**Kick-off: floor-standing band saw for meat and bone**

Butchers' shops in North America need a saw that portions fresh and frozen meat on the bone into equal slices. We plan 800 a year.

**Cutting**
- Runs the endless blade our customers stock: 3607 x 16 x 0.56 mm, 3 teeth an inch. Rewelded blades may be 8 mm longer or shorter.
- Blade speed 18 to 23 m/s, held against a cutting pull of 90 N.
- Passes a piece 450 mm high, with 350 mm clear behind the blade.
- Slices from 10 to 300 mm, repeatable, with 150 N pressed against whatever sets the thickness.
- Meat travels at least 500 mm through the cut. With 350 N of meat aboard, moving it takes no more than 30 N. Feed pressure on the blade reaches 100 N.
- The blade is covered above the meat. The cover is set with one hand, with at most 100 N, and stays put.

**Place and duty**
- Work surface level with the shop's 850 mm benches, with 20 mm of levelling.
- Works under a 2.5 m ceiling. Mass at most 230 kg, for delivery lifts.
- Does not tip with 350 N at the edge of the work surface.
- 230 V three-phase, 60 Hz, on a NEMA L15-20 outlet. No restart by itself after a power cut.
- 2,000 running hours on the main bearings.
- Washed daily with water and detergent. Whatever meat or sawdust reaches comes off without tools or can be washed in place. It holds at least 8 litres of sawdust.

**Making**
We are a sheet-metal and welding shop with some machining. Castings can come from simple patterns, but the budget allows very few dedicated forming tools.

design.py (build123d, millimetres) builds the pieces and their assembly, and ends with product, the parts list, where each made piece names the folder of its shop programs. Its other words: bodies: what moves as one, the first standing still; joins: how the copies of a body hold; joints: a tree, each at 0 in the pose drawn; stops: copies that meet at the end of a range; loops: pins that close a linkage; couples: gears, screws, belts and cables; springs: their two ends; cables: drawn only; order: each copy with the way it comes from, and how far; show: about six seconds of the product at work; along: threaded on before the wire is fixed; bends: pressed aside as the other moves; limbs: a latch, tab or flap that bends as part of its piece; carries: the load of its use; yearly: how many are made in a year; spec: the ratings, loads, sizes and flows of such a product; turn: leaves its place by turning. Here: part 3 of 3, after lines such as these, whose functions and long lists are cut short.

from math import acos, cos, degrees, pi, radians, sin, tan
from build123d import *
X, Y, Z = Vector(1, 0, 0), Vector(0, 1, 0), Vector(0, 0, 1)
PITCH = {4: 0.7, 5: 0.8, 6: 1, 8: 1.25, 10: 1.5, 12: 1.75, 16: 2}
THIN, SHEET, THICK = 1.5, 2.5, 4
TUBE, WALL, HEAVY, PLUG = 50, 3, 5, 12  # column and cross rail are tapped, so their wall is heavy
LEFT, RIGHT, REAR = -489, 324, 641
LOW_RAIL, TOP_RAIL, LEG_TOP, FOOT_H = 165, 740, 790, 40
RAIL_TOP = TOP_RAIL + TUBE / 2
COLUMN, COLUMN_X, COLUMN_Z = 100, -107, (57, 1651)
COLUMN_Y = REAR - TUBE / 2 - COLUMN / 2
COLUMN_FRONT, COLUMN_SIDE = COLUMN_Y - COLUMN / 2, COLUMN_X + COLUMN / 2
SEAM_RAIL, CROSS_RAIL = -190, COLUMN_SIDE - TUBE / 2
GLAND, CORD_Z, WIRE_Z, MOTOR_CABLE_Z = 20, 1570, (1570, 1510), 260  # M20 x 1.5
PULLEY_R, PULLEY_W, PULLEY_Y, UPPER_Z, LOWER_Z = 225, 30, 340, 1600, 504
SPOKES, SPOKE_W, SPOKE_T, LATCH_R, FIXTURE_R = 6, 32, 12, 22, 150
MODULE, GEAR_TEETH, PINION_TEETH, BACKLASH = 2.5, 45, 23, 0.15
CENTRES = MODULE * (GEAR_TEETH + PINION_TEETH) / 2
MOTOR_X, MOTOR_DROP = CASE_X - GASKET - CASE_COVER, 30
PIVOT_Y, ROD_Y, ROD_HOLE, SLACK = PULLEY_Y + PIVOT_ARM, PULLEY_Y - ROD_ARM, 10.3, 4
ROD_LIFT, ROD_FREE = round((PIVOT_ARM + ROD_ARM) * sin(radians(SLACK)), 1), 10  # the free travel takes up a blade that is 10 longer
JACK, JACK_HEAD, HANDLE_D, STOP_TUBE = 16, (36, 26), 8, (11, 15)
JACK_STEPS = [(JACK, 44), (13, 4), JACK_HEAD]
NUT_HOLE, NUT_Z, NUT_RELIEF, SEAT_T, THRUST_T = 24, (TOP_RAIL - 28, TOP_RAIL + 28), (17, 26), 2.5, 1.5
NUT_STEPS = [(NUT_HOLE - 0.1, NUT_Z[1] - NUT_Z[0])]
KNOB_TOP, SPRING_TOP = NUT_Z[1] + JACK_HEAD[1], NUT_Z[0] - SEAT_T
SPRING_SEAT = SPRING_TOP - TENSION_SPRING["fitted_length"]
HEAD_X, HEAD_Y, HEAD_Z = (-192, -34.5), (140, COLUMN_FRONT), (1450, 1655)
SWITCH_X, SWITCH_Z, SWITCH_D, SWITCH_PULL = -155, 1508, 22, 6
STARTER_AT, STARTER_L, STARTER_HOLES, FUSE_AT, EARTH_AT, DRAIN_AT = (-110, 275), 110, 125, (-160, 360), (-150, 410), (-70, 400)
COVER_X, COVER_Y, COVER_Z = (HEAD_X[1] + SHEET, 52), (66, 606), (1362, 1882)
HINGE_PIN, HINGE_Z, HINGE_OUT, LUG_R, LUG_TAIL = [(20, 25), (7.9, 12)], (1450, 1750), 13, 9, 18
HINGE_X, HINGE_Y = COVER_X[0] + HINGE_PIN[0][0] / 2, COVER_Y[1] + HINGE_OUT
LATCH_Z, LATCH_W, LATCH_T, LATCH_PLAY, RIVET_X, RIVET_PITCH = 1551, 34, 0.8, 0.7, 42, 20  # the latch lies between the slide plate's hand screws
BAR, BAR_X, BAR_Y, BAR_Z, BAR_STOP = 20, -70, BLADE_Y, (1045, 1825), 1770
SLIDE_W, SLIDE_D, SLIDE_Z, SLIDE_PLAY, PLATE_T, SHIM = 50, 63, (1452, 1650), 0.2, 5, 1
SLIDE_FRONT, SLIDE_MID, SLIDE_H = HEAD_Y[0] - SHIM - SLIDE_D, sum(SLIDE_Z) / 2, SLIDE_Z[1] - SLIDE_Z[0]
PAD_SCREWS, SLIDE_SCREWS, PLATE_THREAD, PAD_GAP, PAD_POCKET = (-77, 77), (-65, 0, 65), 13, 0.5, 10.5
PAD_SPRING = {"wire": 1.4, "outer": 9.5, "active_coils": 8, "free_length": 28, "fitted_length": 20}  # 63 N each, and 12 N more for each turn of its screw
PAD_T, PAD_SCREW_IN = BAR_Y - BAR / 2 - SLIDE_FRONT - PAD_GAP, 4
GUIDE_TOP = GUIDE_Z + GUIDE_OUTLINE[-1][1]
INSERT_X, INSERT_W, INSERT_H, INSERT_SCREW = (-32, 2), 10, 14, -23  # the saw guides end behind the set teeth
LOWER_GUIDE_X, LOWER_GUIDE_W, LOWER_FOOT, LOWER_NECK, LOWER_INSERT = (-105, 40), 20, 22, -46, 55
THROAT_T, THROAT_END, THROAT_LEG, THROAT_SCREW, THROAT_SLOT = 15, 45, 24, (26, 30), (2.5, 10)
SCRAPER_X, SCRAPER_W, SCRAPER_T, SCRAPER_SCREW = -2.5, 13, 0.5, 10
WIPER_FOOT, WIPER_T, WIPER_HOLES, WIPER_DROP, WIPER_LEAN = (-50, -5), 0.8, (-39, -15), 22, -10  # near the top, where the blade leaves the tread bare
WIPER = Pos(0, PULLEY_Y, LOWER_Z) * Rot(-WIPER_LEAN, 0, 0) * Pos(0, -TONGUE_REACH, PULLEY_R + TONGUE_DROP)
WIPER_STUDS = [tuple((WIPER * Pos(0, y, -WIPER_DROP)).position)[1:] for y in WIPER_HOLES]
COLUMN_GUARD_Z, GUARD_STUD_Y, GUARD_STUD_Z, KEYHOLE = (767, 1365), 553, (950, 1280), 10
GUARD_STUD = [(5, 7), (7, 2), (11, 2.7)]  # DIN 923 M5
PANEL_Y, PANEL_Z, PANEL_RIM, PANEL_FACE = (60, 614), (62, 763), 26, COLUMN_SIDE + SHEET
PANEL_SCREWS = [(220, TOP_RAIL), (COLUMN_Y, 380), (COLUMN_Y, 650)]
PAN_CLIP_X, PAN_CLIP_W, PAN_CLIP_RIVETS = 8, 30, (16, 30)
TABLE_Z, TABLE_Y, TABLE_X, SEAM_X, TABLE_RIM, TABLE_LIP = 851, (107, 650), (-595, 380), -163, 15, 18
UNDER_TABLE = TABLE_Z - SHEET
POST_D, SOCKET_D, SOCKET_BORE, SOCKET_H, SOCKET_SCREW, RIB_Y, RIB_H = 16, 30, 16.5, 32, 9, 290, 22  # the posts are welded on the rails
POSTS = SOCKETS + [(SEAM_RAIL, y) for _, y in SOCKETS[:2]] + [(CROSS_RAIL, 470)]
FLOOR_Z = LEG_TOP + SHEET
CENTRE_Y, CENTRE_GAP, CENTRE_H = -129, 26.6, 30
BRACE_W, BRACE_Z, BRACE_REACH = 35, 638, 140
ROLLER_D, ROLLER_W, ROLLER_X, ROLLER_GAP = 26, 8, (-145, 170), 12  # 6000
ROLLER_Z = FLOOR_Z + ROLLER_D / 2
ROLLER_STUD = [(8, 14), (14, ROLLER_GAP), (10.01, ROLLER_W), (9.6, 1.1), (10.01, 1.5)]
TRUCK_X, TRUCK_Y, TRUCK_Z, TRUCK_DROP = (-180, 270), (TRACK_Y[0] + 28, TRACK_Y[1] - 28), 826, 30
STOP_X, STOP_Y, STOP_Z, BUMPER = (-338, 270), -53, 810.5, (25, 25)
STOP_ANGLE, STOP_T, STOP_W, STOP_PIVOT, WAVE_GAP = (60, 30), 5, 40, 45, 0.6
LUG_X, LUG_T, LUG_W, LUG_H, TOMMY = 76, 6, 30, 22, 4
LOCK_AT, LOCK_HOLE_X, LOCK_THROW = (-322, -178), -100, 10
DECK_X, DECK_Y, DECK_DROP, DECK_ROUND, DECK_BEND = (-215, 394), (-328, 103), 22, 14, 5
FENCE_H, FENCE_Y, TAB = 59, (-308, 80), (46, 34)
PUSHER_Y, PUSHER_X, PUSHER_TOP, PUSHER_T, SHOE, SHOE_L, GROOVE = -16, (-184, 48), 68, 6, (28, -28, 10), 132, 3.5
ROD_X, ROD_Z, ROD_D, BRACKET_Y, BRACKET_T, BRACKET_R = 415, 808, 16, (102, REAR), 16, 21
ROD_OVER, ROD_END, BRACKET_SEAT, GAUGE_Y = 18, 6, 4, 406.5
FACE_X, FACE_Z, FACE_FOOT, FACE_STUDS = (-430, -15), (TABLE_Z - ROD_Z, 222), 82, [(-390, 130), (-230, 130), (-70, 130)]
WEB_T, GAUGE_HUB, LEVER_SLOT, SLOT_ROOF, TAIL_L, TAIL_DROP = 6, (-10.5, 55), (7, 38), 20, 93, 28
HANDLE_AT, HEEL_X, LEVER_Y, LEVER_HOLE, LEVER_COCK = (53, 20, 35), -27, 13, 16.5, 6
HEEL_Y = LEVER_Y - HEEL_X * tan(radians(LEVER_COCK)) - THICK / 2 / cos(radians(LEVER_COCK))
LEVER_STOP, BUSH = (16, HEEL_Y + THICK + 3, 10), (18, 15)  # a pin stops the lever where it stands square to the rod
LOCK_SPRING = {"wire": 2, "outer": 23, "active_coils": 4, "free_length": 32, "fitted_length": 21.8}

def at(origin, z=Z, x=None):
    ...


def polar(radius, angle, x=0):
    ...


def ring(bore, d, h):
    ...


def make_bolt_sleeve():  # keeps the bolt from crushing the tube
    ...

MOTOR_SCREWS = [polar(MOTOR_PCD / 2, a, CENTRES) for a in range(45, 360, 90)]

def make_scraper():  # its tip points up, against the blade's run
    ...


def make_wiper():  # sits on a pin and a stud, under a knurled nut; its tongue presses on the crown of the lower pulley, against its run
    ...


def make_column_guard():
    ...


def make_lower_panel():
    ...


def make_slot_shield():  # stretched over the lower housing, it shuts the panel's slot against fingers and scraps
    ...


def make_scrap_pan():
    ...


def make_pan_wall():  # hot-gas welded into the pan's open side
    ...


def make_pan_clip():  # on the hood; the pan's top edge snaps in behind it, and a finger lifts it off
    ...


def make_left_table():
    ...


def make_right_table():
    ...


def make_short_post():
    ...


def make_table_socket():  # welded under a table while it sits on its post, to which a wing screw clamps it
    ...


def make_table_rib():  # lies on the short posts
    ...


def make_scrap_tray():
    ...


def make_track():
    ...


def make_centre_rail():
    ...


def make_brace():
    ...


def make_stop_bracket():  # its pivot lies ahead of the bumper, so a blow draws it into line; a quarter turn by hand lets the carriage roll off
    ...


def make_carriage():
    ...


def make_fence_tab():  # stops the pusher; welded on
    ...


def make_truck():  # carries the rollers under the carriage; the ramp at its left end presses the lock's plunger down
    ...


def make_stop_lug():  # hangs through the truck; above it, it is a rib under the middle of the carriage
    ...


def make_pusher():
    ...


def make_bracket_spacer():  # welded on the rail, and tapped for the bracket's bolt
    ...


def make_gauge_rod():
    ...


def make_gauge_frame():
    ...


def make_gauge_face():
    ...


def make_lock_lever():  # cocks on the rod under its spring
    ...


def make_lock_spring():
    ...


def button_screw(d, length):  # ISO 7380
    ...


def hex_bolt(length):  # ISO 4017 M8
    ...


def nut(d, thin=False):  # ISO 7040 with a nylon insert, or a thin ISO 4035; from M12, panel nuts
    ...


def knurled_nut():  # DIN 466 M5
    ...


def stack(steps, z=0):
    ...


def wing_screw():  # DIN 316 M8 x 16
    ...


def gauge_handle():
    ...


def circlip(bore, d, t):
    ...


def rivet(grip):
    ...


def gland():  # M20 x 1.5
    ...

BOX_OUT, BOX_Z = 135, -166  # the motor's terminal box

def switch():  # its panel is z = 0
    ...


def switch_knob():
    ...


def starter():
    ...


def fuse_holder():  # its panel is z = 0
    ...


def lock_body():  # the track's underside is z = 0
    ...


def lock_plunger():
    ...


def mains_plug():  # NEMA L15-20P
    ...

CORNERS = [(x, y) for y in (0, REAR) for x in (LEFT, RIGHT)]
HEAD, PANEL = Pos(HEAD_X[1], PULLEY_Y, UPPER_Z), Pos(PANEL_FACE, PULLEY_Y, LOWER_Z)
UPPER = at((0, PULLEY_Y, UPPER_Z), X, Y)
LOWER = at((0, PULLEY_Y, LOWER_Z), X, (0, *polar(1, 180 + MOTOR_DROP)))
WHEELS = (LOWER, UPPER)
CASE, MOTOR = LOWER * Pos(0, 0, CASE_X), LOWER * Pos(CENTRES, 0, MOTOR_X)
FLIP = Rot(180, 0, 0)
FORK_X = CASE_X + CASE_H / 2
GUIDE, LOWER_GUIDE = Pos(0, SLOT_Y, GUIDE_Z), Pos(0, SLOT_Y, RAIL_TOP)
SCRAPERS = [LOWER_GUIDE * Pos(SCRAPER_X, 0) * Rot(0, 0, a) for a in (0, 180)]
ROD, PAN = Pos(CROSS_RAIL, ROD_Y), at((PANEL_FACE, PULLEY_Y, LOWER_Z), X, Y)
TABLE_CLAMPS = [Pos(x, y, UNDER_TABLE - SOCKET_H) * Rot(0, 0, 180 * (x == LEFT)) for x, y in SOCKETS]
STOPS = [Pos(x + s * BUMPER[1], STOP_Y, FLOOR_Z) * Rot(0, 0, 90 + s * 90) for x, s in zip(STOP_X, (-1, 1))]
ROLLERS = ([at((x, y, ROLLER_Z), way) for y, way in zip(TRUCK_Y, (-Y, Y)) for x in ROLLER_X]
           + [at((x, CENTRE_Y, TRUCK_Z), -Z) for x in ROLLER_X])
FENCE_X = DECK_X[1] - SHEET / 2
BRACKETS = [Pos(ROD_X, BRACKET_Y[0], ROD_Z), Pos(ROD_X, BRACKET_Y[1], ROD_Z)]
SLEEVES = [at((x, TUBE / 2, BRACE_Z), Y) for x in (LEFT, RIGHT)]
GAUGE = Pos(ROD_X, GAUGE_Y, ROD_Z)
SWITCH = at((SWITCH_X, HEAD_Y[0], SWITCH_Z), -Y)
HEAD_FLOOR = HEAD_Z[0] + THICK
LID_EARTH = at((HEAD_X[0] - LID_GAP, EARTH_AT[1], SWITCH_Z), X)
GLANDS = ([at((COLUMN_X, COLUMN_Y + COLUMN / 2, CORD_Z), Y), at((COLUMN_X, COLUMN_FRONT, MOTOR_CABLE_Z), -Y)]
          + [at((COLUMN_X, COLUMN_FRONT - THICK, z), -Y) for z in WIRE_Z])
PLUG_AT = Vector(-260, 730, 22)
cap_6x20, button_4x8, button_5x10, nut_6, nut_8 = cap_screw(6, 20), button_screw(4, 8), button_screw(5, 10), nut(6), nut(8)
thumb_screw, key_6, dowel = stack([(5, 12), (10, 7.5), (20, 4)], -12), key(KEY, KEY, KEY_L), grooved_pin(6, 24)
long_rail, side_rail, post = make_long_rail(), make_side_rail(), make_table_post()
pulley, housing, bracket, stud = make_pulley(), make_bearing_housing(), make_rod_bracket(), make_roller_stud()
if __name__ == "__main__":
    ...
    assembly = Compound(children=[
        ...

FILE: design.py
        LOWER_GUIDE * at((THROAT_SCREW[0], INSERT_W / 2 - THROAT_T, THROAT_SCREW[1]), -Y) * stack([(5, 20), (10, 7.5), (20, 4)], -20),  # Throat screw-1
        *[p * make_scraper() for p in SCRAPERS],  # Scraper
        *[p * at((0, -LOWER_GUIDE_W / 2 - SCRAPER_T, SCRAPER_SCREW), -Y) * button_4x8 for p in SCRAPERS],  # Scraper screw

        WIPER * make_wiper(),  # Wiper-1
        at((PANEL_FACE, *WIPER_STUDS[0]), X) * stack([(5, 12)]),  # Wiper stud-1
        at((PANEL_FACE, *WIPER_STUDS[1]), X) * stack([(5, 12)]),  # Wiper pin-1

        at((PANEL_FACE + WIPER_T, *WIPER_STUDS[0]), X) * knurled_nut(),  # Wiper nut-1
        Pos(COLUMN_SIDE, GUARD_STUD_Y, COLUMN_GUARD_Z[0]) * make_column_guard(),  # Column guard-1
        *[at((COLUMN_SIDE, GUARD_STUD_Y, z), X) * stack(GUARD_STUD, -GUARD_STUD[0][1]) for z in GUARD_STUD_Z],  # Guard stud

        PANEL * make_lower_panel(),  # Lower panel-1
        *[at((PANEL_FACE, *p), X) * button_5x10 for p in PANEL_SCREWS],  # Panel screw
        LOWER * Pos(0, 0, PANEL_FACE + 0.3) * make_slot_shield(),  # Slot shield-1
        PAN * make_scrap_pan(),  # Scrap pan-1
        PAN * make_pan_wall(),  # Pan wall-1
        Pos(0, PULLEY_Y, PANEL_Z[1]) * make_pan_clip(),  # Pan clip-1
        *[Pos(x, PULLEY_Y, PANEL_Z[1] + LATCH_T) * rivet(SHEET + LATCH_T) for x in PAN_CLIP_RIVETS],  # Clip rivet
        Pos(0, 0, TABLE_Z) * make_left_table(),  # Left table-1
        Pos(0, 0, TABLE_Z) * make_right_table(),  # Right table-1
        *[Pos(*p, RAIL_TOP) * post for p in POSTS],  # Table post
        *[Pos(x, RIB_Y, RAIL_TOP) * make_short_post() for x in (CROSS_RAIL, RIGHT)],  # Short post
        Pos(0, RIB_Y, UNDER_TABLE) * make_table_rib(),  # Table rib-1
        *[p * Pos((SOCKET_BORE - POST_D) / 2, 0) * make_table_socket() for p in TABLE_CLAMPS],  # Table socket
        *[p * at((POST_D / 2 + 16, 0, SOCKET_SCREW), X, Y) * wing_screw() for p in TABLE_CLAMPS],  # Table screw
        Pos(0, 0, RAIL_TOP) * make_scrap_tray(),  # Scrap tray-1

        Pos(0, 0, LEG_TOP) * make_track(),  # Track-1
        Pos(0, CENTRE_Y, FLOOR_Z) * make_centre_rail(),  # Centre rail-1
        *[Pos(*p, FLOOR_Z) * button_screw(8, 12) for p in CORNERS[:2]],  # Track screw
        *[Pos(x, -TUBE / 2, BRACE_Z) * make_brace() for x in (LEFT, RIGHT)],  # Brace
        *[at((x, -TUBE / 2 - THICK, BRACE_Z), -Y) * hex_bolt(65) for x in (LEFT, RIGHT)],  # Brace bolt
        *[p * nut_8 for p in SLEEVES],  # Brace nut
        *[p * FLIP * make_bolt_sleeve() for p in SLEEVES],  # Bolt sleeve
        *[p * make_stop_bracket() for p in STOPS],  # Stop bracket
        *[p * at((0, 0, STOP_Z - FLOOR_Z), X) * stack([(6, 10), BUMPER], -10) for p in STOPS],  # Bumper
        *[p * Pos(STOP_PIVOT, 0, STOP_T) * button_screw(8, 20) for p in STOPS],  # Stop screw
        *[p * at((STOP_PIVOT, 0, -SHEET), -Z) * ring(8.4, 16, 0.5) for p in STOPS],  # Stop washer
        *[p * at((STOP_PIVOT, 0, -SHEET - WAVE_GAP), -Z) * nut_8 for p in STOPS],  # Stop nut
        Pos(*LOCK_AT, LEG_TOP) * lock_body(),  # Carriage lock-1
        Pos(*LOCK_AT, LEG_TOP) * lock_plunger(),  # Lock plunger-1
        Pos(*LOCK_AT, FLOOR_Z) * nut(20),  # Lock nut-1
        Pos(0, 0, TABLE_Z) * make_carriage(),  # Carriage-1
        Pos(DECK_X[1], FENCE_Y[1], TABLE_Z + FENCE_H) * make_fence_tab(),  # Fence tab-1
        Pos(0, 0, TRUCK_Z) * make_truck(),  # Truck-1
        Pos(LUG_X, 0, TRUCK_Z) * make_stop_lug(),  # Stop lug-1
        *[p * Pos(0, 0, -ROLLER_STUD[0][1]) * stud for p in ROLLERS],  # Roller stud
        *[p * Pos(0, 0, -THICK) * FLIP * nut_8 for p in ROLLERS],  # Roller nut
        *[p * Pos(0, 0, ROLLER_GAP) * ring(10, 15.1, ROLLER_W) for p in ROLLERS],  # Roller inner
        *[p * Pos(0, 0, ROLLER_GAP) * ring(15.7, ROLLER_D, ROLLER_W) for p in ROLLERS],  # Roller outer
        *[p * Pos(0, 0, ROLLER_GAP + ROLLER_W) * circlip(9.6, 13, 1) for p in ROLLERS],  # Roller circlip
        Pos(FENCE_X, PUSHER_Y, TABLE_Z + FENCE_H + 0.1) * make_pusher(),  # Pusher-1

        *[p * bracket for p in BRACKETS],  # Rod bracket
        Pos(RIGHT, BRACKET_Y[0], ROD_Z + BRACKET_SEAT) * hex_bolt(35),  # Front bracket bolt-1
        Pos(RIGHT, BRACKET_Y[1], ROD_Z + BRACKET_SEAT) * hex_bolt(35),  # Rear bracket bolt-1
        *[p * at((0, 0, -ROD_D / 2), -Z) * Pos(0, 0, 12) * stack([(6, 12)], -12) for p in BRACKETS],  # Rod screw
        Pos(RIGHT, BRACKET_Y[0], RAIL_TOP) * make_bracket_spacer(),  # Bracket spacer-1
        at((ROD_X, BRACKET_Y[0] - ROD_OVER, ROD_Z), Y) * make_gauge_rod(),  # Gauge rod-1
        GAUGE * make_gauge_frame(),  # Gauge frame-1
        GAUGE * make_gauge_face(),  # Gauge face-1
        *[GAUGE * at((x, 0, z), Y) * stack([(5, 16)]) for x, z in FACE_STUDS],  # Face stud
        *[GAUGE * at((x, WEB_T, z), Y) * nut(5) for x, z in FACE_STUDS],  # Face nut
        GAUGE * at(HANDLE_AT, X) * gauge_handle(),  # Gauge handle-1
        GAUGE * Pos(0, LEVER_Y) * Rot(0, 0, -LEVER_COCK) * make_lock_lever(),  # Lock lever-1
        GAUGE * at((0, LEVER_SLOT[1], 0), -Y) * make_lock_spring(),  # Lock spring-1
        GAUGE * Pos(LEVER_STOP) * Pos(0, 0, 24) * FLIP * dowel,  # Lever stop-1
        *[GAUGE * at((0, y, 0), way) * ring(ROD_D + 0.1, BUSH[0] + 0.04, BUSH[1]) for y, way in zip(GAUGE_HUB, (Y, -Y))],  # Gauge bush

        SWITCH * switch(),  # Switch-1
        SWITCH * switch_knob(),  # Switch knob-1
        SWITCH * Pos(0, 0, -THICK) * FLIP * nut(22),  # Switch nut-1
        Pos(*STARTER_AT, HEAD_FLOOR) * starter(),  # Starter-1
        *[Pos(STARTER_AT[0], STARTER_AT[1] + s * STARTER_HOLES / 2, HEAD_FLOOR + 4) * button_4x8 for s in (-1, 1)],  # Starter screw
        Pos(*FUSE_AT, HEAD_Z[0]) * fuse_holder(),  # Fuse holder-1
        Pos(*FUSE_AT, HEAD_FLOOR) * nut(12),  # Fuse nut-1
        at((*EARTH_AT, HEAD_Z[0]), -Z) * button_screw(5, 16),  # Earth stud-1
        LID_EARTH * stack([(5, 16)]),  # Lid stud-1
        *[p * nut(5) for p in (Pos(*EARTH_AT, HEAD_FLOOR), LID_EARTH)],  # Earth nut
        *[p * gland() for p in GLANDS],  # Gland
        at(PLUG_AT, X) * mains_plug(),  # Plug-1
    ])


def of(name, *numbers):
    return [f"{name}-{k}" for k in numbers or (1,)]


def every(name, count):
    return of(name, *range(1, count + 1))


def put(copies, way=Z, travel=0, **more):
    return {"put": of(copies) if isinstance(copies, str) and "@" not in copies else [copies] if isinstance(copies, str) else copies,
            **({"from": way, "travel": travel} if travel else {}), **more}


def made(material, finish, *names, **more):
    return {n: {"folder": n.lower().replace(" ", "_"), "material": material, "finish": finish, **more} for n in names}


def bought(name, *pieces, **more):
    return {p: {"bought": name, **more} for p in pieces}


def thread(male, d, z0, z1, pitch=None, xy=(0, 0)):
    return {"male": male, "d": d, "pitch": pitch or PITCH[d], "from": [*xy, z0], "to": [*xy, z1]}


def hinge(name, on, moves, place, axis, **more):
    return {"name": name, "type": "hinge", "on": on, "moves": moves, "at": place, "axis": axis, **more}


def slide(name, on, moves, place, axis, travel, **more):
    return {**hinge(name, on, moves, place, axis, range=travel, **more), "type": "slide"}


def cable(d, colour, *through):
    return {"d": d, "finish": colour, "through": [[p[2] if len(p) > 2 else "frame", list(p[0]), list(p[1])] for p in through]}


def spindle(k, shaft, stays):
    """Bearings are pressed on the shaft, which then slides into its housing against the first circlip; the seal comes last."""
    inner, outer = 2 * k - 1, 2 * k
    return [{"group": shaft, "steps": [put(shaft), put(of("Bearing inner", inner) + of("Bearing outer", inner), -X, 70),
                                       put(of("Bearing spacer", k), X, 120), put(of("Bearing inner", outer) + of("Bearing outer", outer), X, 80)]},
            put(of("Bearing housing", k), *stays), put(of("Bore circlip", inner), -X, 50), put("@" + shaft, X, 140),
            put(of("Bore circlip", outer), X, 60), put(of("Shaft seal", k), X, 60)]


def end_stop(k, way):
    return [{"group": f"stop {k}", "steps": [put(of("Stop bracket", k)), put(of("Bumper", k), way, 25)]},
            put(f"@stop {k}", Z, 50), put(of("Stop screw", k), Z, 50), put(of("Stop washer", k), -Z, 15), put(of("Stop nut", k), -Z, 15)]


STEEL, STAINLESS, ALUMINIUM = "stainless steel 304", "stainless steel", "aluminium A356"
BLACK = {"finish": "black plastic", "material": "PA6-GF30"}
BRIGHT = {"finish": STAINLESS, "material": STEEL}
TENSION_TURN = 360 * (ROD_FREE + ROD_LIFT) / PITCH[JACK]
FEED = (STOP_X[0] - LUG_X, STOP_X[1] - LUG_X - LUG_T)
GUIDE_TRAVEL = (SLIDE_Z[1] - BAR_STOP + 5, SLIDE_Z[0] - GUIDE_TOP)
GAUGE_TRAVEL = (BRACKET_Y[0] + BRACKET_T / 2 - GAUGE_Y - GAUGE_HUB[0], GUARD_STUD_Y - 13 - THIN / 2 - GAUGE_Y - WEB_T)
WHEEL_KIT = lambda k: [*of("Pulley", k), *of("Pulley latch", k), *of("Latch screw", k), *of("Key", k), *of("Bearing inner", 2 * k - 1, 2 * k)]
BOX_GLAND = (MOTOR * Pos(BOX_OUT, 0, BOX_Z + 67)).position
CORD_END, LEAD_END = Vector(COLUMN_X, 460, WIRE_Z[0]), Vector(COLUMN_X, 460, WIRE_Z[1])
TERMINAL = lambda k, side, h=50: (STARTER_AT[0] + 12 * k, STARTER_AT[1] + STARTER_L / 2 * side, HEAD_FLOOR + h)
FUSE_TAG = lambda side: (FUSE_AT[0], FUSE_AT[1] + 5 * side, HEAD_Z[0] + 32)
SWITCH_TAG = lambda k: (SWITCH_X + 5 * k, HEAD_Y[0] + 50, SWITCH_Z)
EARTH = (*EARTH_AT, HEAD_FLOOR + 8)
COIL = [((-72 + a / 30, 715 + r * sin(radians(a)), 1390 + r * cos(radians(a))), (0, cos(radians(a)), -sin(radians(a))))
        for a in range(45, 640, 45) for r in [62 + a / 60]]
MOTOR_LEAD = [(LEAD_END, Y), ((COLUMN_X, 525, WIRE_Z[1]), Y), ((COLUMN_X, COLUMN_Y, 1450), -Z), ((COLUMN_X, COLUMN_Y, 320), -Z),
              ((COLUMN_X, 525, MOTOR_CABLE_Z), -Y), ((COLUMN_X, 480, MOTOR_CABLE_Z), -Y), ((-135, 190, 330), (-0.6, -0.7, 0.4)), (BOX_GLAND, -X, "drive")]

product = {
    "name": "Meat band saw",
    "yearly": 800,
    "pieces": {
        **made(STEEL, "#8396a0 paint", "Front leg", "Rear leg", "Foot plate", "Leg cap", "Long rail", "Side rail", "Cross rail"),
        **made(STEEL, "#8396a0 paint", "Top rail", folder="side_rail"),
        **made(STEEL, STAINLESS, "Column cap", "Pivot fork", "Head", "Head top", "Head lid", "Baffle", "Cover", "Hinge pin", "Hinge lug",
               "Pulley latch", "Lower shaft", "Upper shaft", "Bearing housing", "Bearing spacer", "Pivot pin", "Rod eye", "Tension spring", "Slide shim", "Slide plate", "Pad spring", "Slide bar",
               "Upper guide", "Blade guard", "Lower guide", "Column guard", "Lower panel", "Left table", "Right table", "Table post", "Short post", "Table socket", "Table rib",
               "Scrap tray", "Track", "Centre rail", "Brace", "Bolt sleeve", "Stop bracket", "Carriage", "Fence tab", "Truck", "Stop lug", "Roller stud",
               "Bracket spacer", "Gauge rod", "Gauge face", "Lock lever", "Lock spring", "Stop tube"),
        **made(STEEL, STAINLESS, "Head floor", threads=[thread(False, 12, 0, THICK, 1.5, DRAIN_AT)]),
        **made(STEEL, STAINLESS, "Tension sleeve", threads=[thread(False, JACK, NUT_RELIEF[1], NUT_STEPS[0][1])]),
        **made("phosphor bronze", "bronze", "Tension knob", threads=[thread(True, JACK, 0, JACK_STEPS[0][1])]),
        **made("stainless steel 420", STAINLESS, "Saw guide"),
        **made(STEEL, STAINLESS, "Column", threads=[{"male": False, "d": GLAND, "pitch": 1.5, "from": [0, s * COLUMN / 2, z], "to": [0, s * (COLUMN / 2 - HEAVY), z]}
                                                    for s, z in ((1, CORD_Z), (-1, MOTOR_CABLE_Z), *[(-1, z) for z in WIRE_Z])]),
        **made(STEEL, STAINLESS, "Foot", threads=[thread(True, 12, FOOT_H + 3, FOOT_H + 40)]),
        **made("stainless spring steel 301", STAINLESS, "Cover latch", "Pan clip", "Scraper", "Wiper", flexible=True),
        **made("cast iron", "tin", "Pulley"),
        **made("cast iron", "grey paint", "Gear case"),
        **made("mild steel S235", "grey paint", "Case cover"),
        **made("alloy steel 42CrMo4", "steel", "Gear", "Pinion"),  # they run in grease, in the closed case
        **made("card", "card", "Gasket"),
        **made("foam", "black rubber", "Lid gasket"),
        **made("rubber NBR", "black rubber", "Slot shield"),
        **made("rubber EPDM", "black rubber", "Housing gasket"),
        **made(ALUMINIUM, "aluminium", "Pusher", "Rod bracket", "Gauge frame"),
        **made("aluminium 6061-T6", "aluminium", "Slide housing"),
        **made("acetal (POM)", "white plastic", "Friction pad", "Throat guide"),
        **made("HDPE", "#80807a plastic", "Scrap pan", "Pan wall"),
        # Screws in tapped holes of the stand, the head, the spindles and the drive are set with locking and sealing compound
        **bought("ISO7380 M4x8", "Scraper screw", "Starter screw", **BRIGHT),
        **bought("ISO7380 M5x10", "Guard screw", "Panel screw", **BRIGHT),
        **bought("ISO7380 M5x16", "Saw guide screw", "Earth stud", **BRIGHT),
        **bought("ISO7380 M6x12", "Gear screw", **BRIGHT),
        **bought("ISO7380 M8x20", "Stop screw", **BRIGHT),
        **bought("ISO7380 M8x12", "Track screw", **BRIGHT),
        **bought("ISO4762 M6x10", "Bar stop", **BRIGHT),
        **bought("ISO4762 M6x20", "Lower housing screw", **BRIGHT),
        **bought("ISO4762 M6x25", "Upper housing screw", "Case screw", **BRIGHT),
        **bought("ISO4762 M8x20", "Slide screw", **BRIGHT),
        **bought("ISO4762 M8x25", "Motor screw", **BRIGHT),
        **bought("ISO4017 M8x35", "Front bracket bolt", "Rear bracket bolt", **BRIGHT),
        **bought("ISO4017 M8x65", "Brace bolt", **BRIGHT),
        **bought("ISO4026 M6x8", "Pinion screw"),
        **bought("ISO4026 M6x12", "Rod screw", "Tracking screw", **BRIGHT),
        **bought("ISO4026 M10x16", "Pad screw", **BRIGHT),
        **bought("ISO4035 M10", "Pad nut", **BRIGHT),
        **bought("DIN466 M5", "Wiper nut", **BRIGHT),
        **bought("ISO7040 M5", "Face nut", "Earth nut", **BRIGHT),
        **bought("ISO7040 M6", "Housing nut", **BRIGHT),
        **bought("ISO7040 M8", "Brace nut", "Roller nut", "Stop nut", **BRIGHT),
        **bought("ISO7040 M10", "Rod nut", **BRIGHT),
        **bought("DIN137 M8", "Stop washer", **BRIGHT),
        **bought("ISO7089 M8", "Slide washer", **BRIGHT),
        **bought("bonded sealing washer M6", "Sealing washer", **BRIGHT),
        **bought("thrust washer 10x20x1.5, PTFE faced", "Rod washer", finish="bronze", material="phosphor bronze"),
        **bought("plain bush 16x18x15", "Gauge bush", finish="grey plastic", material="acetal (POM)"),
        **bought("ROD M10x300", "Tension rod", **BRIGHT),
        **bought("RIVET 4x2.3", "Rivet", **BRIGHT),
        **bought("RIVET 4x3.3", "Clip rivet", **BRIGHT),
        **bought("grooved pin ISO 8745 6x24", "Case dowel", "Lower guide pin", "Lever stop", **BRIGHT),
        **bought("grooved pin ISO 8745 8x40", "Tension handle", **BRIGHT),
        **bought("grooved pin ISO 8745 16x80", "Tension pin", **BRIGHT),
        **bought("large washer ISO 7093 10.5x30x2.5", "Seat washer", **BRIGHT),
        **bought("DIN6799 12", "Pivot clip", **BRIGHT),
        **bought("BEARING 6205", "Bearing inner", "Bearing outer"),
        **bought("BEARING 6000", "Roller inner", "Roller outer", **BRIGHT),
        **bought("circlip DIN 472 52x2", "Bore circlip", finish="steel", material="spring steel", flexible=True),
        **bought("shaft end washer 6.6x28x2", "Gear washer", **BRIGHT),
        **bought("circlip DIN 471 10x1", "Roller circlip", finish=STAINLESS, material="stainless spring steel 301", flexible=True),
        **bought("shaft seal DIN 3760 25x52x7", "Shaft seal", finish="black rubber", material="rubber NBR"),
        **bought("parallel key DIN 6885 A 6x6x20", "Key", **BRIGHT),
        **bought("parallel key DIN 6885 A 8x7x40", "Motor key", finish="steel", material="steel C45"),
        **bought("carbide rod 6x10", "Back-up block", finish="dark grey", material="tungsten carbide"),
        **bought("knurled thumb screw DIN 464 M5x12 with locking patch", "Latch screw", **BRIGHT, threads=[thread(True, 5, 0, -12)]),

        **bought("knurled thumb screw DIN 464 M5x20", "Throat screw", **BRIGHT, threads=[thread(True, 5, 0, -20)]),
        **bought("knurled thumb screw DIN 464 M5x16 with locking patch", "Plate screw", **BRIGHT, threads=[thread(True, 5, 0, -16)]),
        **bought("shoulder screw DIN 923 M4x2.5", "Lid screw", **BRIGHT, threads=[thread(True, 4, 0, -5)]),
        **bought("shoulder screw DIN 923 M5x2", "Guard stud", **BRIGHT, threads=[thread(True, 5, 0, -7)]),
        **bought("weld stud ISO 13918 M5x16", "Face stud", "Lid stud", **BRIGHT, threads=[thread(True, 5, 0, 16)]),
        **bought("weld stud ISO 13918 M5x12", "Wiper stud", **BRIGHT, threads=[thread(True, 5, 0, 12)]),
        **bought("weld pin ISO 13918 UT 5x12", "Wiper pin", **BRIGHT),
        **bought("weld stud ISO 13918 M8x40", "Lower guide stud", **BRIGHT, threads=[thread(True, 8, 0, 40)]),
        **bought("wing screw DIN 316 M8x16", "Table screw", **BRIGHT, threads=[thread(True, 8, 0, -16)]),
        **bought("star knob 40, M8 through", "Lower guide knob", **BLACK, threads=[thread(False, 8, 0, 25)]),
        **bought("star knob 46, stud M8x25", "Guide knob", **BLACK, threads=[thread(True, 8, 0, -25)]),
        **bought("tapered handle 28x82, stud M8x15", "Gauge handle", **BLACK, threads=[thread(True, 8, 0, -15)]),
        **bought("rubber buffer 25x25, stud M6x10", "Bumper", finish="black rubber", material="rubber NBR", threads=[thread(True, 6, 0, -10)]),
        **bought("indexing plunger M20x1.5, pin 10, stroke 10, with rest position and pull rod", "Carriage lock", **BRIGHT, threads=[thread(True, 20, 0, 33, 1.5)]),
        **bought("indexing plunger M20x1.5, pin 10, stroke 10, with rest position and pull rod", "Lock plunger", **BRIGHT),
        **bought("ISO4035 M20x1.5", "Lock nut", **BRIGHT),
        **bought("meat band saw blade 3607 x 16 x 0.56, 3 tpi", "Blade", finish="dark grey steel", material="spring steel", flexible=True),
        **bought("wash-down motor IEC 90L B14, increased output, 230 V three-phase 2200 W, 1725 rpm", "Motor", finish="dark grey paint", grams=22000,
                 threads=[thread(False, 8, 0, -16, xy=(x - CENTRES, y)) for x, y in MOTOR_SCREWS]),
        **bought("wash-down motor IEC 90L B14, increased output, 230 V three-phase 2200 W, 1725 rpm", "Motor shaft", finish="steel"),
        **bought("push-pull switch 22 mm, pull to start, push to stop, spring return, 230 V 6 A, IP66", "Switch", **BLACK, threads=[thread(True, 22, 0, -20, 1)]),
        **bought("push-pull switch 22 mm, pull to start, push to stop, spring return, 230 V 6 A, IP66", "Switch knob", **BLACK),
        **bought("panel nut M22x1", "Switch nut", **BLACK, threads=[thread(False, 22, 0, 4, 1)]),
        **bought("direct-on-line starter 230 V 12 A: contactor, holding contact and thermal overload relay 7 to 10 A, prewired", "Starter",
                 finish="grey plastic", material="PA6-GF30 V0", grams=480),
        **bought("panel fuse holder 5x20, IP67, with fuse T 1 A 250 V", "Fuse holder", **BLACK, threads=[thread(True, 12, 0, 12, 1)]),
        **bought("panel nut M12x1", "Fuse nut", **BLACK, threads=[thread(False, 12, 0, 3, 1)]),
        **bought("cable gland M20x1.5 with strain relief", "Gland", **BLACK, threads=[thread(True, GLAND, 0, -10, 1.5)]),
        **bought("breather drain plug M12x1.5, IP66", "Drain plug", **BLACK, threads=[thread(True, 12, 0, -THICK, 1.5)]),
        **bought("mains plug NEMA L15-20P, 250 V 20 A", "Plug", **BLACK),
    },
    "bodies": {
        "frame": of("Front leg"),
        "drive": ["Gear case-1", "Gasket-1", "Case cover-1", *every("Case screw", 6), *every("Case dowel", 2), "Motor-1", *every("Motor screw", 4),
                  "Tension pin-1", "Bearing housing-1", *every("Lower housing screw", 4), *every("Bearing outer", 2), "Bearing spacer-1", *every("Bore circlip", 2), "Shaft seal-1", "Slot shield-1"],
        "rotor": ["Motor shaft-1", "Motor key-1", "Pinion-1", "Pinion screw-1"],
        "lower wheel": [*WHEEL_KIT(1), "Lower shaft-1", "Key-3", "Gear-1", "Gear washer-1", "Gear screw-1"],
        "upper wheel": [*WHEEL_KIT(2), "Upper shaft-1"],
        "tension rod": ["Rod eye-1", "Tension rod-1", *every("Rod nut", 2), "Seat washer-1", "Stop tube-1"],
        "tension knob": ["Tension knob-1", *every("Tension handle", 2), "Rod washer-1"],
        "guide": ["Slide bar-1", "Bar stop-1", "Upper guide-1", "Guide knob-1", "Blade guard-1", *every("Guard screw", 2), "Saw guide-1", "Saw guide screw-1", "Back-up block-1"],
        "cover": ["Cover-1", *every("Hinge lug", 2), "Cover latch-1", *every("Rivet", 2)],
        "carriage": ["Carriage-1", "Fence tab-1", "Truck-1", "Stop lug-1", *[c for n in ("stud", "nut", "inner", "circlip") for c in every(f"Roller {n}", 6)]],
        **{f"roller {k}": of("Roller outer", k) for k in range(1, 7)},
        "pusher": ["Pusher-1"],
        **{f"stop {k}": [f"{name}-{k}" for name in ("Stop bracket", "Bumper", "Stop screw", "Stop washer", "Stop nut")] for k in (1, 2)},
        "column guard": ["Column guard-1"],
        "gauge": ["Gauge frame-1", "Gauge face-1", *every("Face stud", 3), *every("Face nut", 3), "Gauge handle-1", "Lever stop-1", *every("Gauge bush", 2)],
        "lever": ["Lock lever-1"],
        "switch knob": ["Switch knob-1"],
        "plunger": ["Lock plunger-1"],
    },
    "joins": [
        *[[leg, f"{end}-{k}", "weld"] for k, leg in enumerate(every("Front leg", 2) + every("Rear leg", 2), 1) for end in ("Foot plate", "Leg cap")],
        *[[f"Long rail-{k}", f"{'Front' if k < 3 else 'Rear'} leg-{side}", "weld"] for k in range(1, 5) for side in (1, 2)],
        *[[piece, f"{end} leg-{side}", "weld"] for piece, side in (("Side rail-1", 1), ("Side rail-2", 2), ("Top rail-1", 1), ("Top rail-3", 2)) for end in ("Front", "Rear")],
        *[[a, b, "weld"] for a, b in (
            ("Top rail-2", "Long rail-2"), ("Top rail-2", "Long rail-4"), ("Column-1", "Long rail-3"), ("Column-1", "Long rail-4"),
            ("Cross rail-1", "Long rail-2"), ("Cross rail-1", "Column-1"), ("Column cap-1", "Column-1"), ("Pivot fork-1", "Column-1"),
            ("Head-1", "Column-1"), ("Baffle-1", "Head-1"), ("Hinge pin-1", "Baffle-1"), ("Hinge pin-2", "Baffle-1"),
            ("Hinge lug-1", "Cover-1"), ("Hinge lug-2", "Cover-1"), ("Centre rail-1", "Track-1"), ("Brace-1", "Track-1"), ("Brace-2", "Track-1"),
            ("Tension rod-1", "Rod eye-1"), ("Fence tab-1", "Carriage-1"), ("Truck-1", "Carriage-1"), ("Stop lug-1", "Truck-1"), ("Stop lug-1", "Carriage-1"),
            ("Head top-1", "Head-1"), ("Head floor-1", "Head-1"), ("Tension sleeve-1", "Cross rail-1"), ("Lower guide stud-1", "Cross rail-1"),
            ("Bracket spacer-1", "Top rail-3"), ("Short post-1", "Cross rail-1"), ("Short post-2", "Top rail-3"), ("Table rib-1", "Right table-1"),
            ("Wiper stud-1", "Lower panel-1"), ("Wiper pin-1", "Lower panel-1"), ("Pan wall-1", "Scrap pan-1"))],
        *[[f"Table post-{k}", piece, "weld"] for k, piece in enumerate(of("Top rail", 1, 1, 3, 3, 2, 2) + of("Cross rail"), 1)],
        *[[f"Table socket-{k}", "Left table-1" if k < 3 else "Right table-1", "weld"] for k in range(1, 5)],
        *[[f"Bearing inner-{k}", "Lower shaft-1" if k < 3 else "Upper shaft-1", "press"] for k in range(1, 5)],
        *[[f"Shaft seal-{k}", f"Bearing housing-{k}", "press"] for k in (1, 2)],
        *[[f"Roller inner-{k}", f"Roller stud-{k}", "press"] for k in range(1, 7)],
        *[[pin, "Gear case-1", "press"] for pin in (*every("Case dowel", 2), "Tension pin-1")],
        *[[f"{name}-{k}", piece, "press"] for k in (1, 2)
          for name, piece in (("Lower guide pin", "Cross rail-1"), ("Tension handle", "Tension knob-1"), ("Gauge bush", "Gauge frame-1"))],
        *[[stud, "Gauge face-1", "weld"] for stud in every("Face stud", 3)],
        ["Lid stud-1", "Head lid-1", "weld"], ["Lid gasket-1", "Head lid-1", "glue"], ["Slot shield-1", "Bearing housing-1", "press"],
        ["Lever stop-1", "Gauge frame-1", "press"], ["Pan clip-1", "Scrap pan-1", "snap"],
        *[["Scrap tray-1", piece, "rests"] for piece in every("Top rail", 2)],
    ],
    "joints": [
        # Each foot screws out by 25 to level the saw, and tables, guides, wiper, pan and pulleys come off by hand; none has a joint here
        # Turned clockwise to its stop, as here, the knob leaves the drive and the spring hanging in the blade. Turned anticlockwise, it meets the rod's nut
        # after five turns and then lifts rod and drive to the other stop; because of this lost motion, rod and knob are two joints here
        slide("rod", "frame", "tension rod", [CROSS_RAIL, ROD_Y, TOP_RAIL], Z, [0, ROD_LIFT]),
        {**hinge("tension", "frame", "tension knob", [CROSS_RAIL, ROD_Y, RAIL_TOP], Z, range=[0, TENSION_TURN], pitch=PITCH[JACK], after={"rod": ROD_LIFT}), "type": "screw"},
        hinge("swing", "frame", "drive", [FORK_X, PIVOT_Y, LOWER_Z], -X, range=[0, SLACK]),
        hinge("motor", "drive", "rotor", MOTOR.position, -X),
        hinge("lower pulley", "drive", "lower wheel", LOWER.position, X),
        hinge("upper pulley", "frame", "upper wheel", UPPER.position, X),
        slide("guide", "frame", "guide", [BAR_X, BAR_Y, SLIDE_MID], Z, GUIDE_TRAVEL, holds_by=["Friction pad-1", "Slide bar-1"]),
        hinge("cover", "frame", "cover", [HINGE_X, HINGE_Y, HINGE_Z[0]], Z, range=[0, 90], lifts_off=True, after={"latch": 6}, holds_by=["Cover latch-1", "Baffle-1"]),
        slide("feed", "frame", "carriage", [0, CENTRE_Y, ROLLER_Z], X, FEED, holds_by="hand"),
        *[hinge(f"stop {k}", "frame", f"stop {k}", (p * Pos(STOP_PIVOT, 0)).position, Z, holds_by=[f"Stop washer-{k}", "Track-1"]) for k, p in enumerate(STOPS, 1)],
        *[hinge(f"roller {k}", "carriage", f"roller {k}", (p * Pos(0, 0, ROLLER_GAP + ROLLER_W / 2)).position, Y if k < 5 else Z) for k, p in enumerate(ROLLERS, 1)],
        slide("pusher", "carriage", "pusher", [FENCE_X, PUSHER_Y, TABLE_Z + FENCE_H], Y, [-300, FENCE_Y[1] - SHEET - PUSHER_Y], comes_out=True, holds_by="hand"),
        {**hinge("gauge", "frame", "gauge", GAUGE.position, Y, range={"slide": GAUGE_TRAVEL, "turn": [0, 98]},
                 after={"release": LEVER_COCK, "guide": 60}, holds_by=["Lock lever-1", "Gauge rod-1"]), "type": "turn-slide"},
        hinge("release", "gauge", "lever", (GAUGE * Pos(HEEL_X, HEEL_Y)).position, Z, range=[0, LEVER_COCK]),
        # The guard lifts by 10 and then comes off sideways
        slide("guard", "frame", "column guard", [COLUMN_SIDE, GUARD_STUD_Y, GUARD_STUD_Z[0]], Z, [0, KEYHOLE / 2], lifts_off=True),
        # Pulled, the knob starts the motor, pushed, it stops it; it springs back to the middle, and the starter's holding contact keeps the state
        slide("switch", "frame", "switch knob", SWITCH.position, -Y, [-SWITCH_PULL, SWITCH_PULL], holds_by="hand"),
        slide("lock", "frame", "plunger", [*LOCK_AT, LEG_TOP], Z, [0, LOCK_THROW], after={"feed": LOCK_AT[0] - LOCK_HOLE_X}, holds_by=["Carriage lock-1", "Lock plunger-1"]),
    ],
    "limbs": [{"name": "latch", "of": "Cover latch-1", "box": [[-50, -12, -LATCH_W], [35, 8, LATCH_W]], "at": [35, COVER_Y[0] - LATCH_T / 2, LATCH_Z], "axis": Z, "range": [0, 6]}],
    "stops": [{"joint": joint, "at": value, "between": [a, b]} for joint, value, a, b in (
        ("feed", FEED[0], "Stop lug-1", "Bumper-1"), ("feed", FEED[1], "Stop lug-1", "Bumper-2"),
        ("guide", GUIDE_TRAVEL[0], "Bar stop-1", "Slide housing-1"), ("guide", GUIDE_TRAVEL[1], "Upper guide-1", "Slide housing-1"),
        ("gauge.slide", GAUGE_TRAVEL[0], "Gauge frame-1", "Rod bracket-1"), ("gauge.slide", GAUGE_TRAVEL[1], "Gauge frame-1", "Column guard-1"),
        ("cover", 0, "Cover-1", "Baffle-1"), ("cover", 90, "Hinge lug-1", "Baffle-1"), ("release", LEVER_COCK, "Lock lever-1", "Lever stop-1"),
        ("tension", 0, "Tension knob-1", "Tension sleeve-1"), ("tension", TENSION_TURN, "Rod washer-1", "Rod nut-2"),
        ("rod", 0, "Pulley-1", "Blade-1"), ("rod", ROD_LIFT, "Stop tube-1", "Seat washer-2"))],
    "loops": [{"between": ["tension rod", "drive"], "type": "slot", "at": [CROSS_RAIL, ROD_Y, LOWER_Z], "axis": X, "along": Y}],
    "couples": [
        {"follows": "lower pulley", "drive": "motor", "ratio": PINION_TEETH / GEAR_TEETH, "between": ["Gear-1", "Pinion-1"]},
        {"follows": "upper pulley", "drive": "lower pulley", "between": ["Pulley-2", "Pulley-1"], "belt": "Blade-1"},
    ],
    "bends": [["Wiper-1", "Pulley-1"]],
    "springs": [
        {"copy": "Tension spring-1", "from": ["tension rod", [CROSS_RAIL, ROD_Y, SPRING_SEAT]], "to": ["frame", [CROSS_RAIL, ROD_Y, SPRING_TOP]]},
        *[{"copy": f"Pad spring-{k}", **{end: ["frame", [BAR_X, SLIDE_FRONT + PAD_SCREW_IN + y, SLIDE_MID + z]] for end, y in (("from", 0), ("to", PAD_SPRING["fitted_length"]))}}
          for k, z in enumerate(PAD_SCREWS, 1)],
        {"copy": "Lock spring-1", "from": ["gauge", (GAUGE * Pos(0, LEVER_SLOT[1])).position], "to": ["lever", (GAUGE * Pos(0, LEVER_SLOT[1] - LOCK_SPRING["fitted_length"])).position]},
    ],
    "cables": [
        cable(12, "black rubber", (CORD_END, Y), ((COLUMN_X, 640, CORD_Z), Y), *COIL, ((-100, 650, 1480), (-1, 0, 0)), ((-135, 660, 1300), -Z),
              ((-125, 700, 150), -Z), (PLUG_AT + X * 80, -X)),
        cable(12, "black rubber", *MOTOR_LEAD),
        *[cable(3, "black plastic", (CORD_END, -Y), (TERMINAL(k, 1), -Y)) for k in (-1, 0, 1)],  # three phases to the starter
        *[cable(3, "black plastic", (LEAD_END, -Y), ((-68 + 4 * k, 270, 1500), -Y), (TERMINAL(k, -1), Y)) for k in (-1, 0, 1)],  # and on to the motor
        cable(3, "green plastic", (CORD_END, -Y), (EARTH, -Z)), cable(3, "green plastic", (EARTH, Z), *MOTOR_LEAD),  # earth; the second is a core of the motor's cable, drawn by itself
        cable(3, "green plastic", (EARTH, Z), ((-160, 380, 1560), Z), ((-165, 440, 1560), -Z), ((LID_EARTH * Pos(0, 0, 10)).position, -X)),  # a slack lead earths the lid
        cable(2, "red plastic", (TERMINAL(-1, 1), Y), (FUSE_TAG(1), -Y)), cable(2, "red plastic", (FUSE_TAG(-1), -Y), (SWITCH_TAG(-1), -Y)),  # L1, fuse, switch
        *[cable(2, "red plastic", (SWITCH_TAG(k), Y), (TERMINAL(k, -1, 80), Y)) for k in (0, 1)],  # to the holding contact and the coil, which returns to L2
    ],
    "order": [
        put(every("Front leg", 2) + every("Rear leg", 2)), put(every("Foot plate", 4), -Z, 20), put(every("Leg cap", 4), Z, 20),
        put(of("Long rail", 1, 2), -Y, 60), put(of("Long rail", 3, 4), Y, 60), put(["Side rail-1", "Top rail-1"], -X, 60), put(["Side rail-2", "Top rail-3"], X, 60),
        put(of("Top rail", 2), Z, 80), put(["Bracket spacer-1", *every("Table post", 6), "Short post-2"], Z, 40),
        {"group": "head", "steps": [put("Head"), put("Head top", Z, 20), put("Head floor", -Z, 20)]},
        {"group": "column", "steps": [put("Column"), put("Column cap", Z, 20), put("Pivot fork", -Y, 20), put("@head", -Y, 20), put("Baffle", X, 20), put(every("Hinge pin", 2), X, 20)]},
        {"group": "cross rail", "steps": [put("Cross rail"), put("Tension sleeve", Z, 60), put(["Lower guide stud-1", "Table post-7", "Short post-1"], Z, 20)]},
        put("@column", path=[-Y * 10, Z * 800]), put("@cross rail", Z, 120), put(every("Lower guide pin", 2), Z, 100), put(every("Foot", 4), -Z, 45),
        put("Drain plug", -Z, 20), put("Earth stud", -Z, 20), put("Earth nut", Z, 20), put(of("Gland"), Y, 15), put(of("Gland", 2, 3, 4), -Y, 15),
        put("Starter", -X, 120), put(every("Starter screw", 2), Z, 15), put("Fuse holder", -Z, 40), put("Fuse nut", Z, 35),
        put(["Switch-1", "Switch knob-1"], -Y, 55), put("Switch nut", Y, 50),
        {"group": "drive", "steps": [
            put("Gear case"), put(every("Case dowel", 2), -X, 30),
            *spindle(1, "Lower shaft", (X, 10)), put(every("Lower housing screw", 4), X, 90),
            put(of("Key", 3), path=[(0, *polar(6, 180 + MOTOR_DROP)), -X * 50]), put("Gear", -X, 45), put("Gear washer", -X, 20), put("Gear screw", -X, 30), put("Gasket", -X, 20),
            {"group": "motor", "steps": [put(["Motor-1", "Motor shaft-1"]), put("Case cover", X, 60), put(every("Motor screw", 4), X, 30),
                                         put("Motor key", (0, *polar(1, 180 + MOTOR_DROP)), 10), put("Pinion", X, 55), put("Pinion screw", (0, *polar(1, 270 + MOTOR_DROP)), 90)]},
            put("@motor", -X, 55), put(every("Case screw", 6), X, 50)]},
        put("@drive", path=[-Y * 50, -X * 560]), put("Pivot pin", -X, 80), put("Pivot clip", -Y, 25),
        {"group": "rod", "steps": [put("Rod eye"), put("Tension rod", Z, 20), put("Rod nut", Z, 280), put("Seat washer", Z, 280),
                                   put("Stop tube", Z, 280), put("Tension spring", Z, 280), put(of("Seat washer", 2), Z, 130)]},
        {"group": "knob", "steps": [put("Tension knob"), put("Tension handle", -X, 20), put(of("Tension handle", 2), X, 20)]}, put("@knob", Z, 60),
        put("@rod", path=[-Z * 150, X * 500]), put("Tension pin", X, 500), put("Rod washer", Z, 50), put(of("Rod nut", 2), Z, 25),
        {"group": "panel", "steps": [put("Lower panel"), put(["Wiper stud-1", "Wiper pin-1"], X, 20), put("Pan clip", Z, 30), put(every("Clip rivet", 2), Z, 10)]},
        put("@panel", path=[X * 120, Z * 720]), put("Panel screw", path=[X * 180, Z * 100]), put(of("Panel screw", 2, 3), path=[X * 180, Z * 700]),
        put("Slot shield", path=[X * 180, Z * 400]),
        put("Housing gasket", X, 20), *spindle(2, "Upper shaft", (X, 90)), put(every("Tracking screw", 4), X, 15),
        put(every("Sealing washer", 4), X, 10), put(every("Upper housing screw", 4), X, 30), put(every("Housing nut", 4), -X, 15),
        put("Slide shim", -Y, 80), put("Slide housing", -Y, 80), put(every("Slide washer", 3), Y, 10), put(every("Slide screw", 3), Y, 25),
        {"group": "lid", "steps": [put("Head lid"), put("Lid stud", X, 30), put("Lid gasket", X, 30), put(of("Earth nut", 2), X, 20)]},
        put("@lid", -X, 30), put(of("Lid screw", 1, 3), -Z, 15), put(of("Lid screw", 2, 4), Z, 15),
        put("Slide bar", -Y, 60), put("Bar stop", Y, 15), put("Friction pad", -Y, 40), put(every("Pad spring", 2), -Y, 30), put("Slide plate", -Y, 20),
        put(every("Plate screw", 8), -Y, 20), put(every("Pad screw", 2), -Y, 20), put(every("Pad nut", 2), -Y, 15),
        put(of("Key"), (0, *polar(1, 180 + MOTOR_DROP)), 10), put(of("Key", 2), Y, 10), put("Wiper", path=[X * 220, Z * 600]), put("Wiper nut", path=[X * 220, Z * 600]),
        put("Pulley", path=[X * 140, Z * 520]), put(of("Pulley", 2), X, 100),
        *[put(of("Pulley latch", k), X, 20, turn={"at": (w * Pos(-LATCH_R, 0)).position, "axis": X, "angle": 55}) for k, w in enumerate(WHEELS, 1)], put(every("Latch screw", 2), X, 15),
        put("Blade", in_place="wound"),  # the endless band is looped over the pulleys while the drive is lifted
        *[{"group": f"saw guide {k}", "steps": [put(of("Saw guide", k)), put(of("Back-up block", k), Z, 15)]} for k in (1, 2)],
        {"group": "lower guide", "steps": [put("Lower guide"), put("@saw guide 2", -Y, 20), put(of("Saw guide screw", 2), -Y, 20),
                                           put("Scraper", -Y, 20), put(of("Scraper", 2), Y, 20), put("Scraper screw", -Y, 12), put(of("Scraper screw", 2), Y, 12)]},
        put("@lower guide", path=[Z * 45, -X * 14, Y * 25, Z * 100]), put("Lower guide knob", Z, 20), put("Throat guide", X, 40), put("Throat screw", -Y, 25),
        {"group": "upper guide", "steps": [put("Upper guide"), put("@saw guide 1", Y, 20), put("Saw guide screw", Y, 20), put("Blade guard", -Y, 30), put(every("Guard screw", 2), -Y, 15)]},

        put("@upper guide", path=[-Z * 50, -X * 10.7, -Y * 60]), put("Guide knob", -Y, 30),
        put(every("Guard stud", 2), X, 15), put("Column guard", path=[Z * (KEYHOLE + 0.15), X * 100]),

        {"group": "track", "steps": [put("Track"), put("Centre rail", Z, 40), put(every("Brace", 2), -Z, 20), put(["Carriage lock-1", "Lock plunger-1"], -Z, 40), put("Lock nut", Z, 35)]},
        put("Bolt sleeve", path=[Y * 50, -X * 150]), put(of("Bolt sleeve", 2), path=[Y * 50, X * 150]),
        put("@track", -Y, 120), put(every("Track screw", 2), Z, 15), put(every("Brace bolt", 2), -Y, 70), put(every("Brace nut", 2), Y, 15),
        put("Scrap tray", Z, 80), put(every("Rod bracket", 2), Z, 50), put(["Front bracket bolt-1", "Rear bracket bolt-1"], Z, 40),
        {"group": "carriage", "steps": [
            put("Truck"), put("Stop lug", Z, 30), put("Carriage", Z, 20), put("Fence tab", X, 20),
            *[step for k, p in enumerate(ROLLERS, 1) for way in [Plane(p).z_dir] for step in (
                put(of("Roller nut", k), path=[-way * 2, -Y * 130, -Z * 60] if k > 4 else [-way * 15, -Z * 30]), put(of("Roller stud", k), way, 15),
                put(of("Roller inner", k) + of("Roller outer", k), way, 15), put(of("Roller circlip", k), way, 10))]]},
        *end_stop(2, -X), put("@carriage", -X, 990), *end_stop(1, X),
        {"group": "left table", "steps": [put("Left table"), put(of("Table socket", 1, 2), -Z, 20)]}, put("@left table", Z, 100),
        {"group": "right table", "steps": [put("Right table"), put(["Table rib-1", *of("Table socket", 3, 4)], -Z, 20)]}, put("@right table", path=[Z * 40, Y * 12, X * 600]),
        put(of("Table screw", 1, 2), -X, 15), put(of("Table screw", 3, 4), X, 10),
        {"group": "pan", "steps": [put("Scrap pan"), put("Pan wall", -X, 20)]},
        put("@pan", path=[(200, 0, 195), X * 320], turn={"at": [PANEL_FACE + 15, PULLEY_Y, PANEL_Z[0]], "axis": Y, "angle": 35}),
        {"group": "gauge", "steps": [
            put("Gauge frame"), put("Gauge bush", -Y, 20), put(of("Gauge bush", 2), Y, 20), put("Lever stop", -Z, 60),
            {"group": "face", "steps": [put("Gauge face"), put(every("Face stud", 3), Y, 20)]},
            put("@face", -Y, 20), put(every("Face nut", 3), Y, 15), put("Gauge handle", X, 20), put("Lock lever", -Z, 50), put("Lock spring", -Z, 50)]},
        put("@gauge", X, 460), put("Gauge rod", Y, 600), put(every("Rod screw", 2), -Z, 15),
        {"group": "cover", "steps": [put("Cover"), put(every("Hinge lug", 2), Y, 20), put("Cover latch", -Y, 20), put(every("Rivet", 2), -Y, 10)]},
        put("@cover", Z, 15, turn={"at": [HINGE_X, HINGE_Y, HINGE_Z[0]], "axis": Z, "angle": 90}),
        put("Pusher", Z, 70), put("Plug", -X, 50),
    ],
    "show": [
        {"move": {"guide": 90}, "seconds": 0.7}, {"move": {"release": LEVER_COCK}, "seconds": 0.2}, {"move": {"gauge.slide": -265}, "seconds": 0.9},
        {"move": {"release": 0, "feed": FEED[1]}, "seconds": 0.6}, {"move": {"switch": SWITCH_PULL}, "seconds": 0.2}, {"move": {"switch": 0}, "seconds": 0.1},
        *[{"move": {"motor": turned_by, "feed": x, **{f"roller {k}": degrees(2 * x / ROLLER_D) for k in range(1, 5)}}, "seconds": 1.8, "steady": True}
          for turned_by, x in ((2880, FEED[0]), (5760, 0))],
        {"move": {"switch": -SWITCH_PULL}, "seconds": 0.2}, {"move": {"switch": 0}, "seconds": 0.1},
    ],
    "carries": [{"on": ["Carriage-1"], "newtons": 400}, {"on": ["Right table-1"], "newtons": 300}],
    "spec": {
        "volts": 230, "watts": 2200, "size": [None, None, 1876], "grams": 195000,
        "work": [{"drive": "motor", "by": "motor", "out": "lower pulley", "travel": 360 * PINION_TEETH / GEAR_TEETH, "newtons": 22000, "rated": 12180}],
        "loads": [{"on": "Pulley-1", "newtons": 1440, "way": Z}, {"on": "Pulley-2", "newtons": 1440, "way": -Z},  # both strands of the blade
                  {"on": "Gauge face-1", "newtons": 200, "way": Y}, {"joint": "lower pulley", "newton_metres": 24}],
    },
}
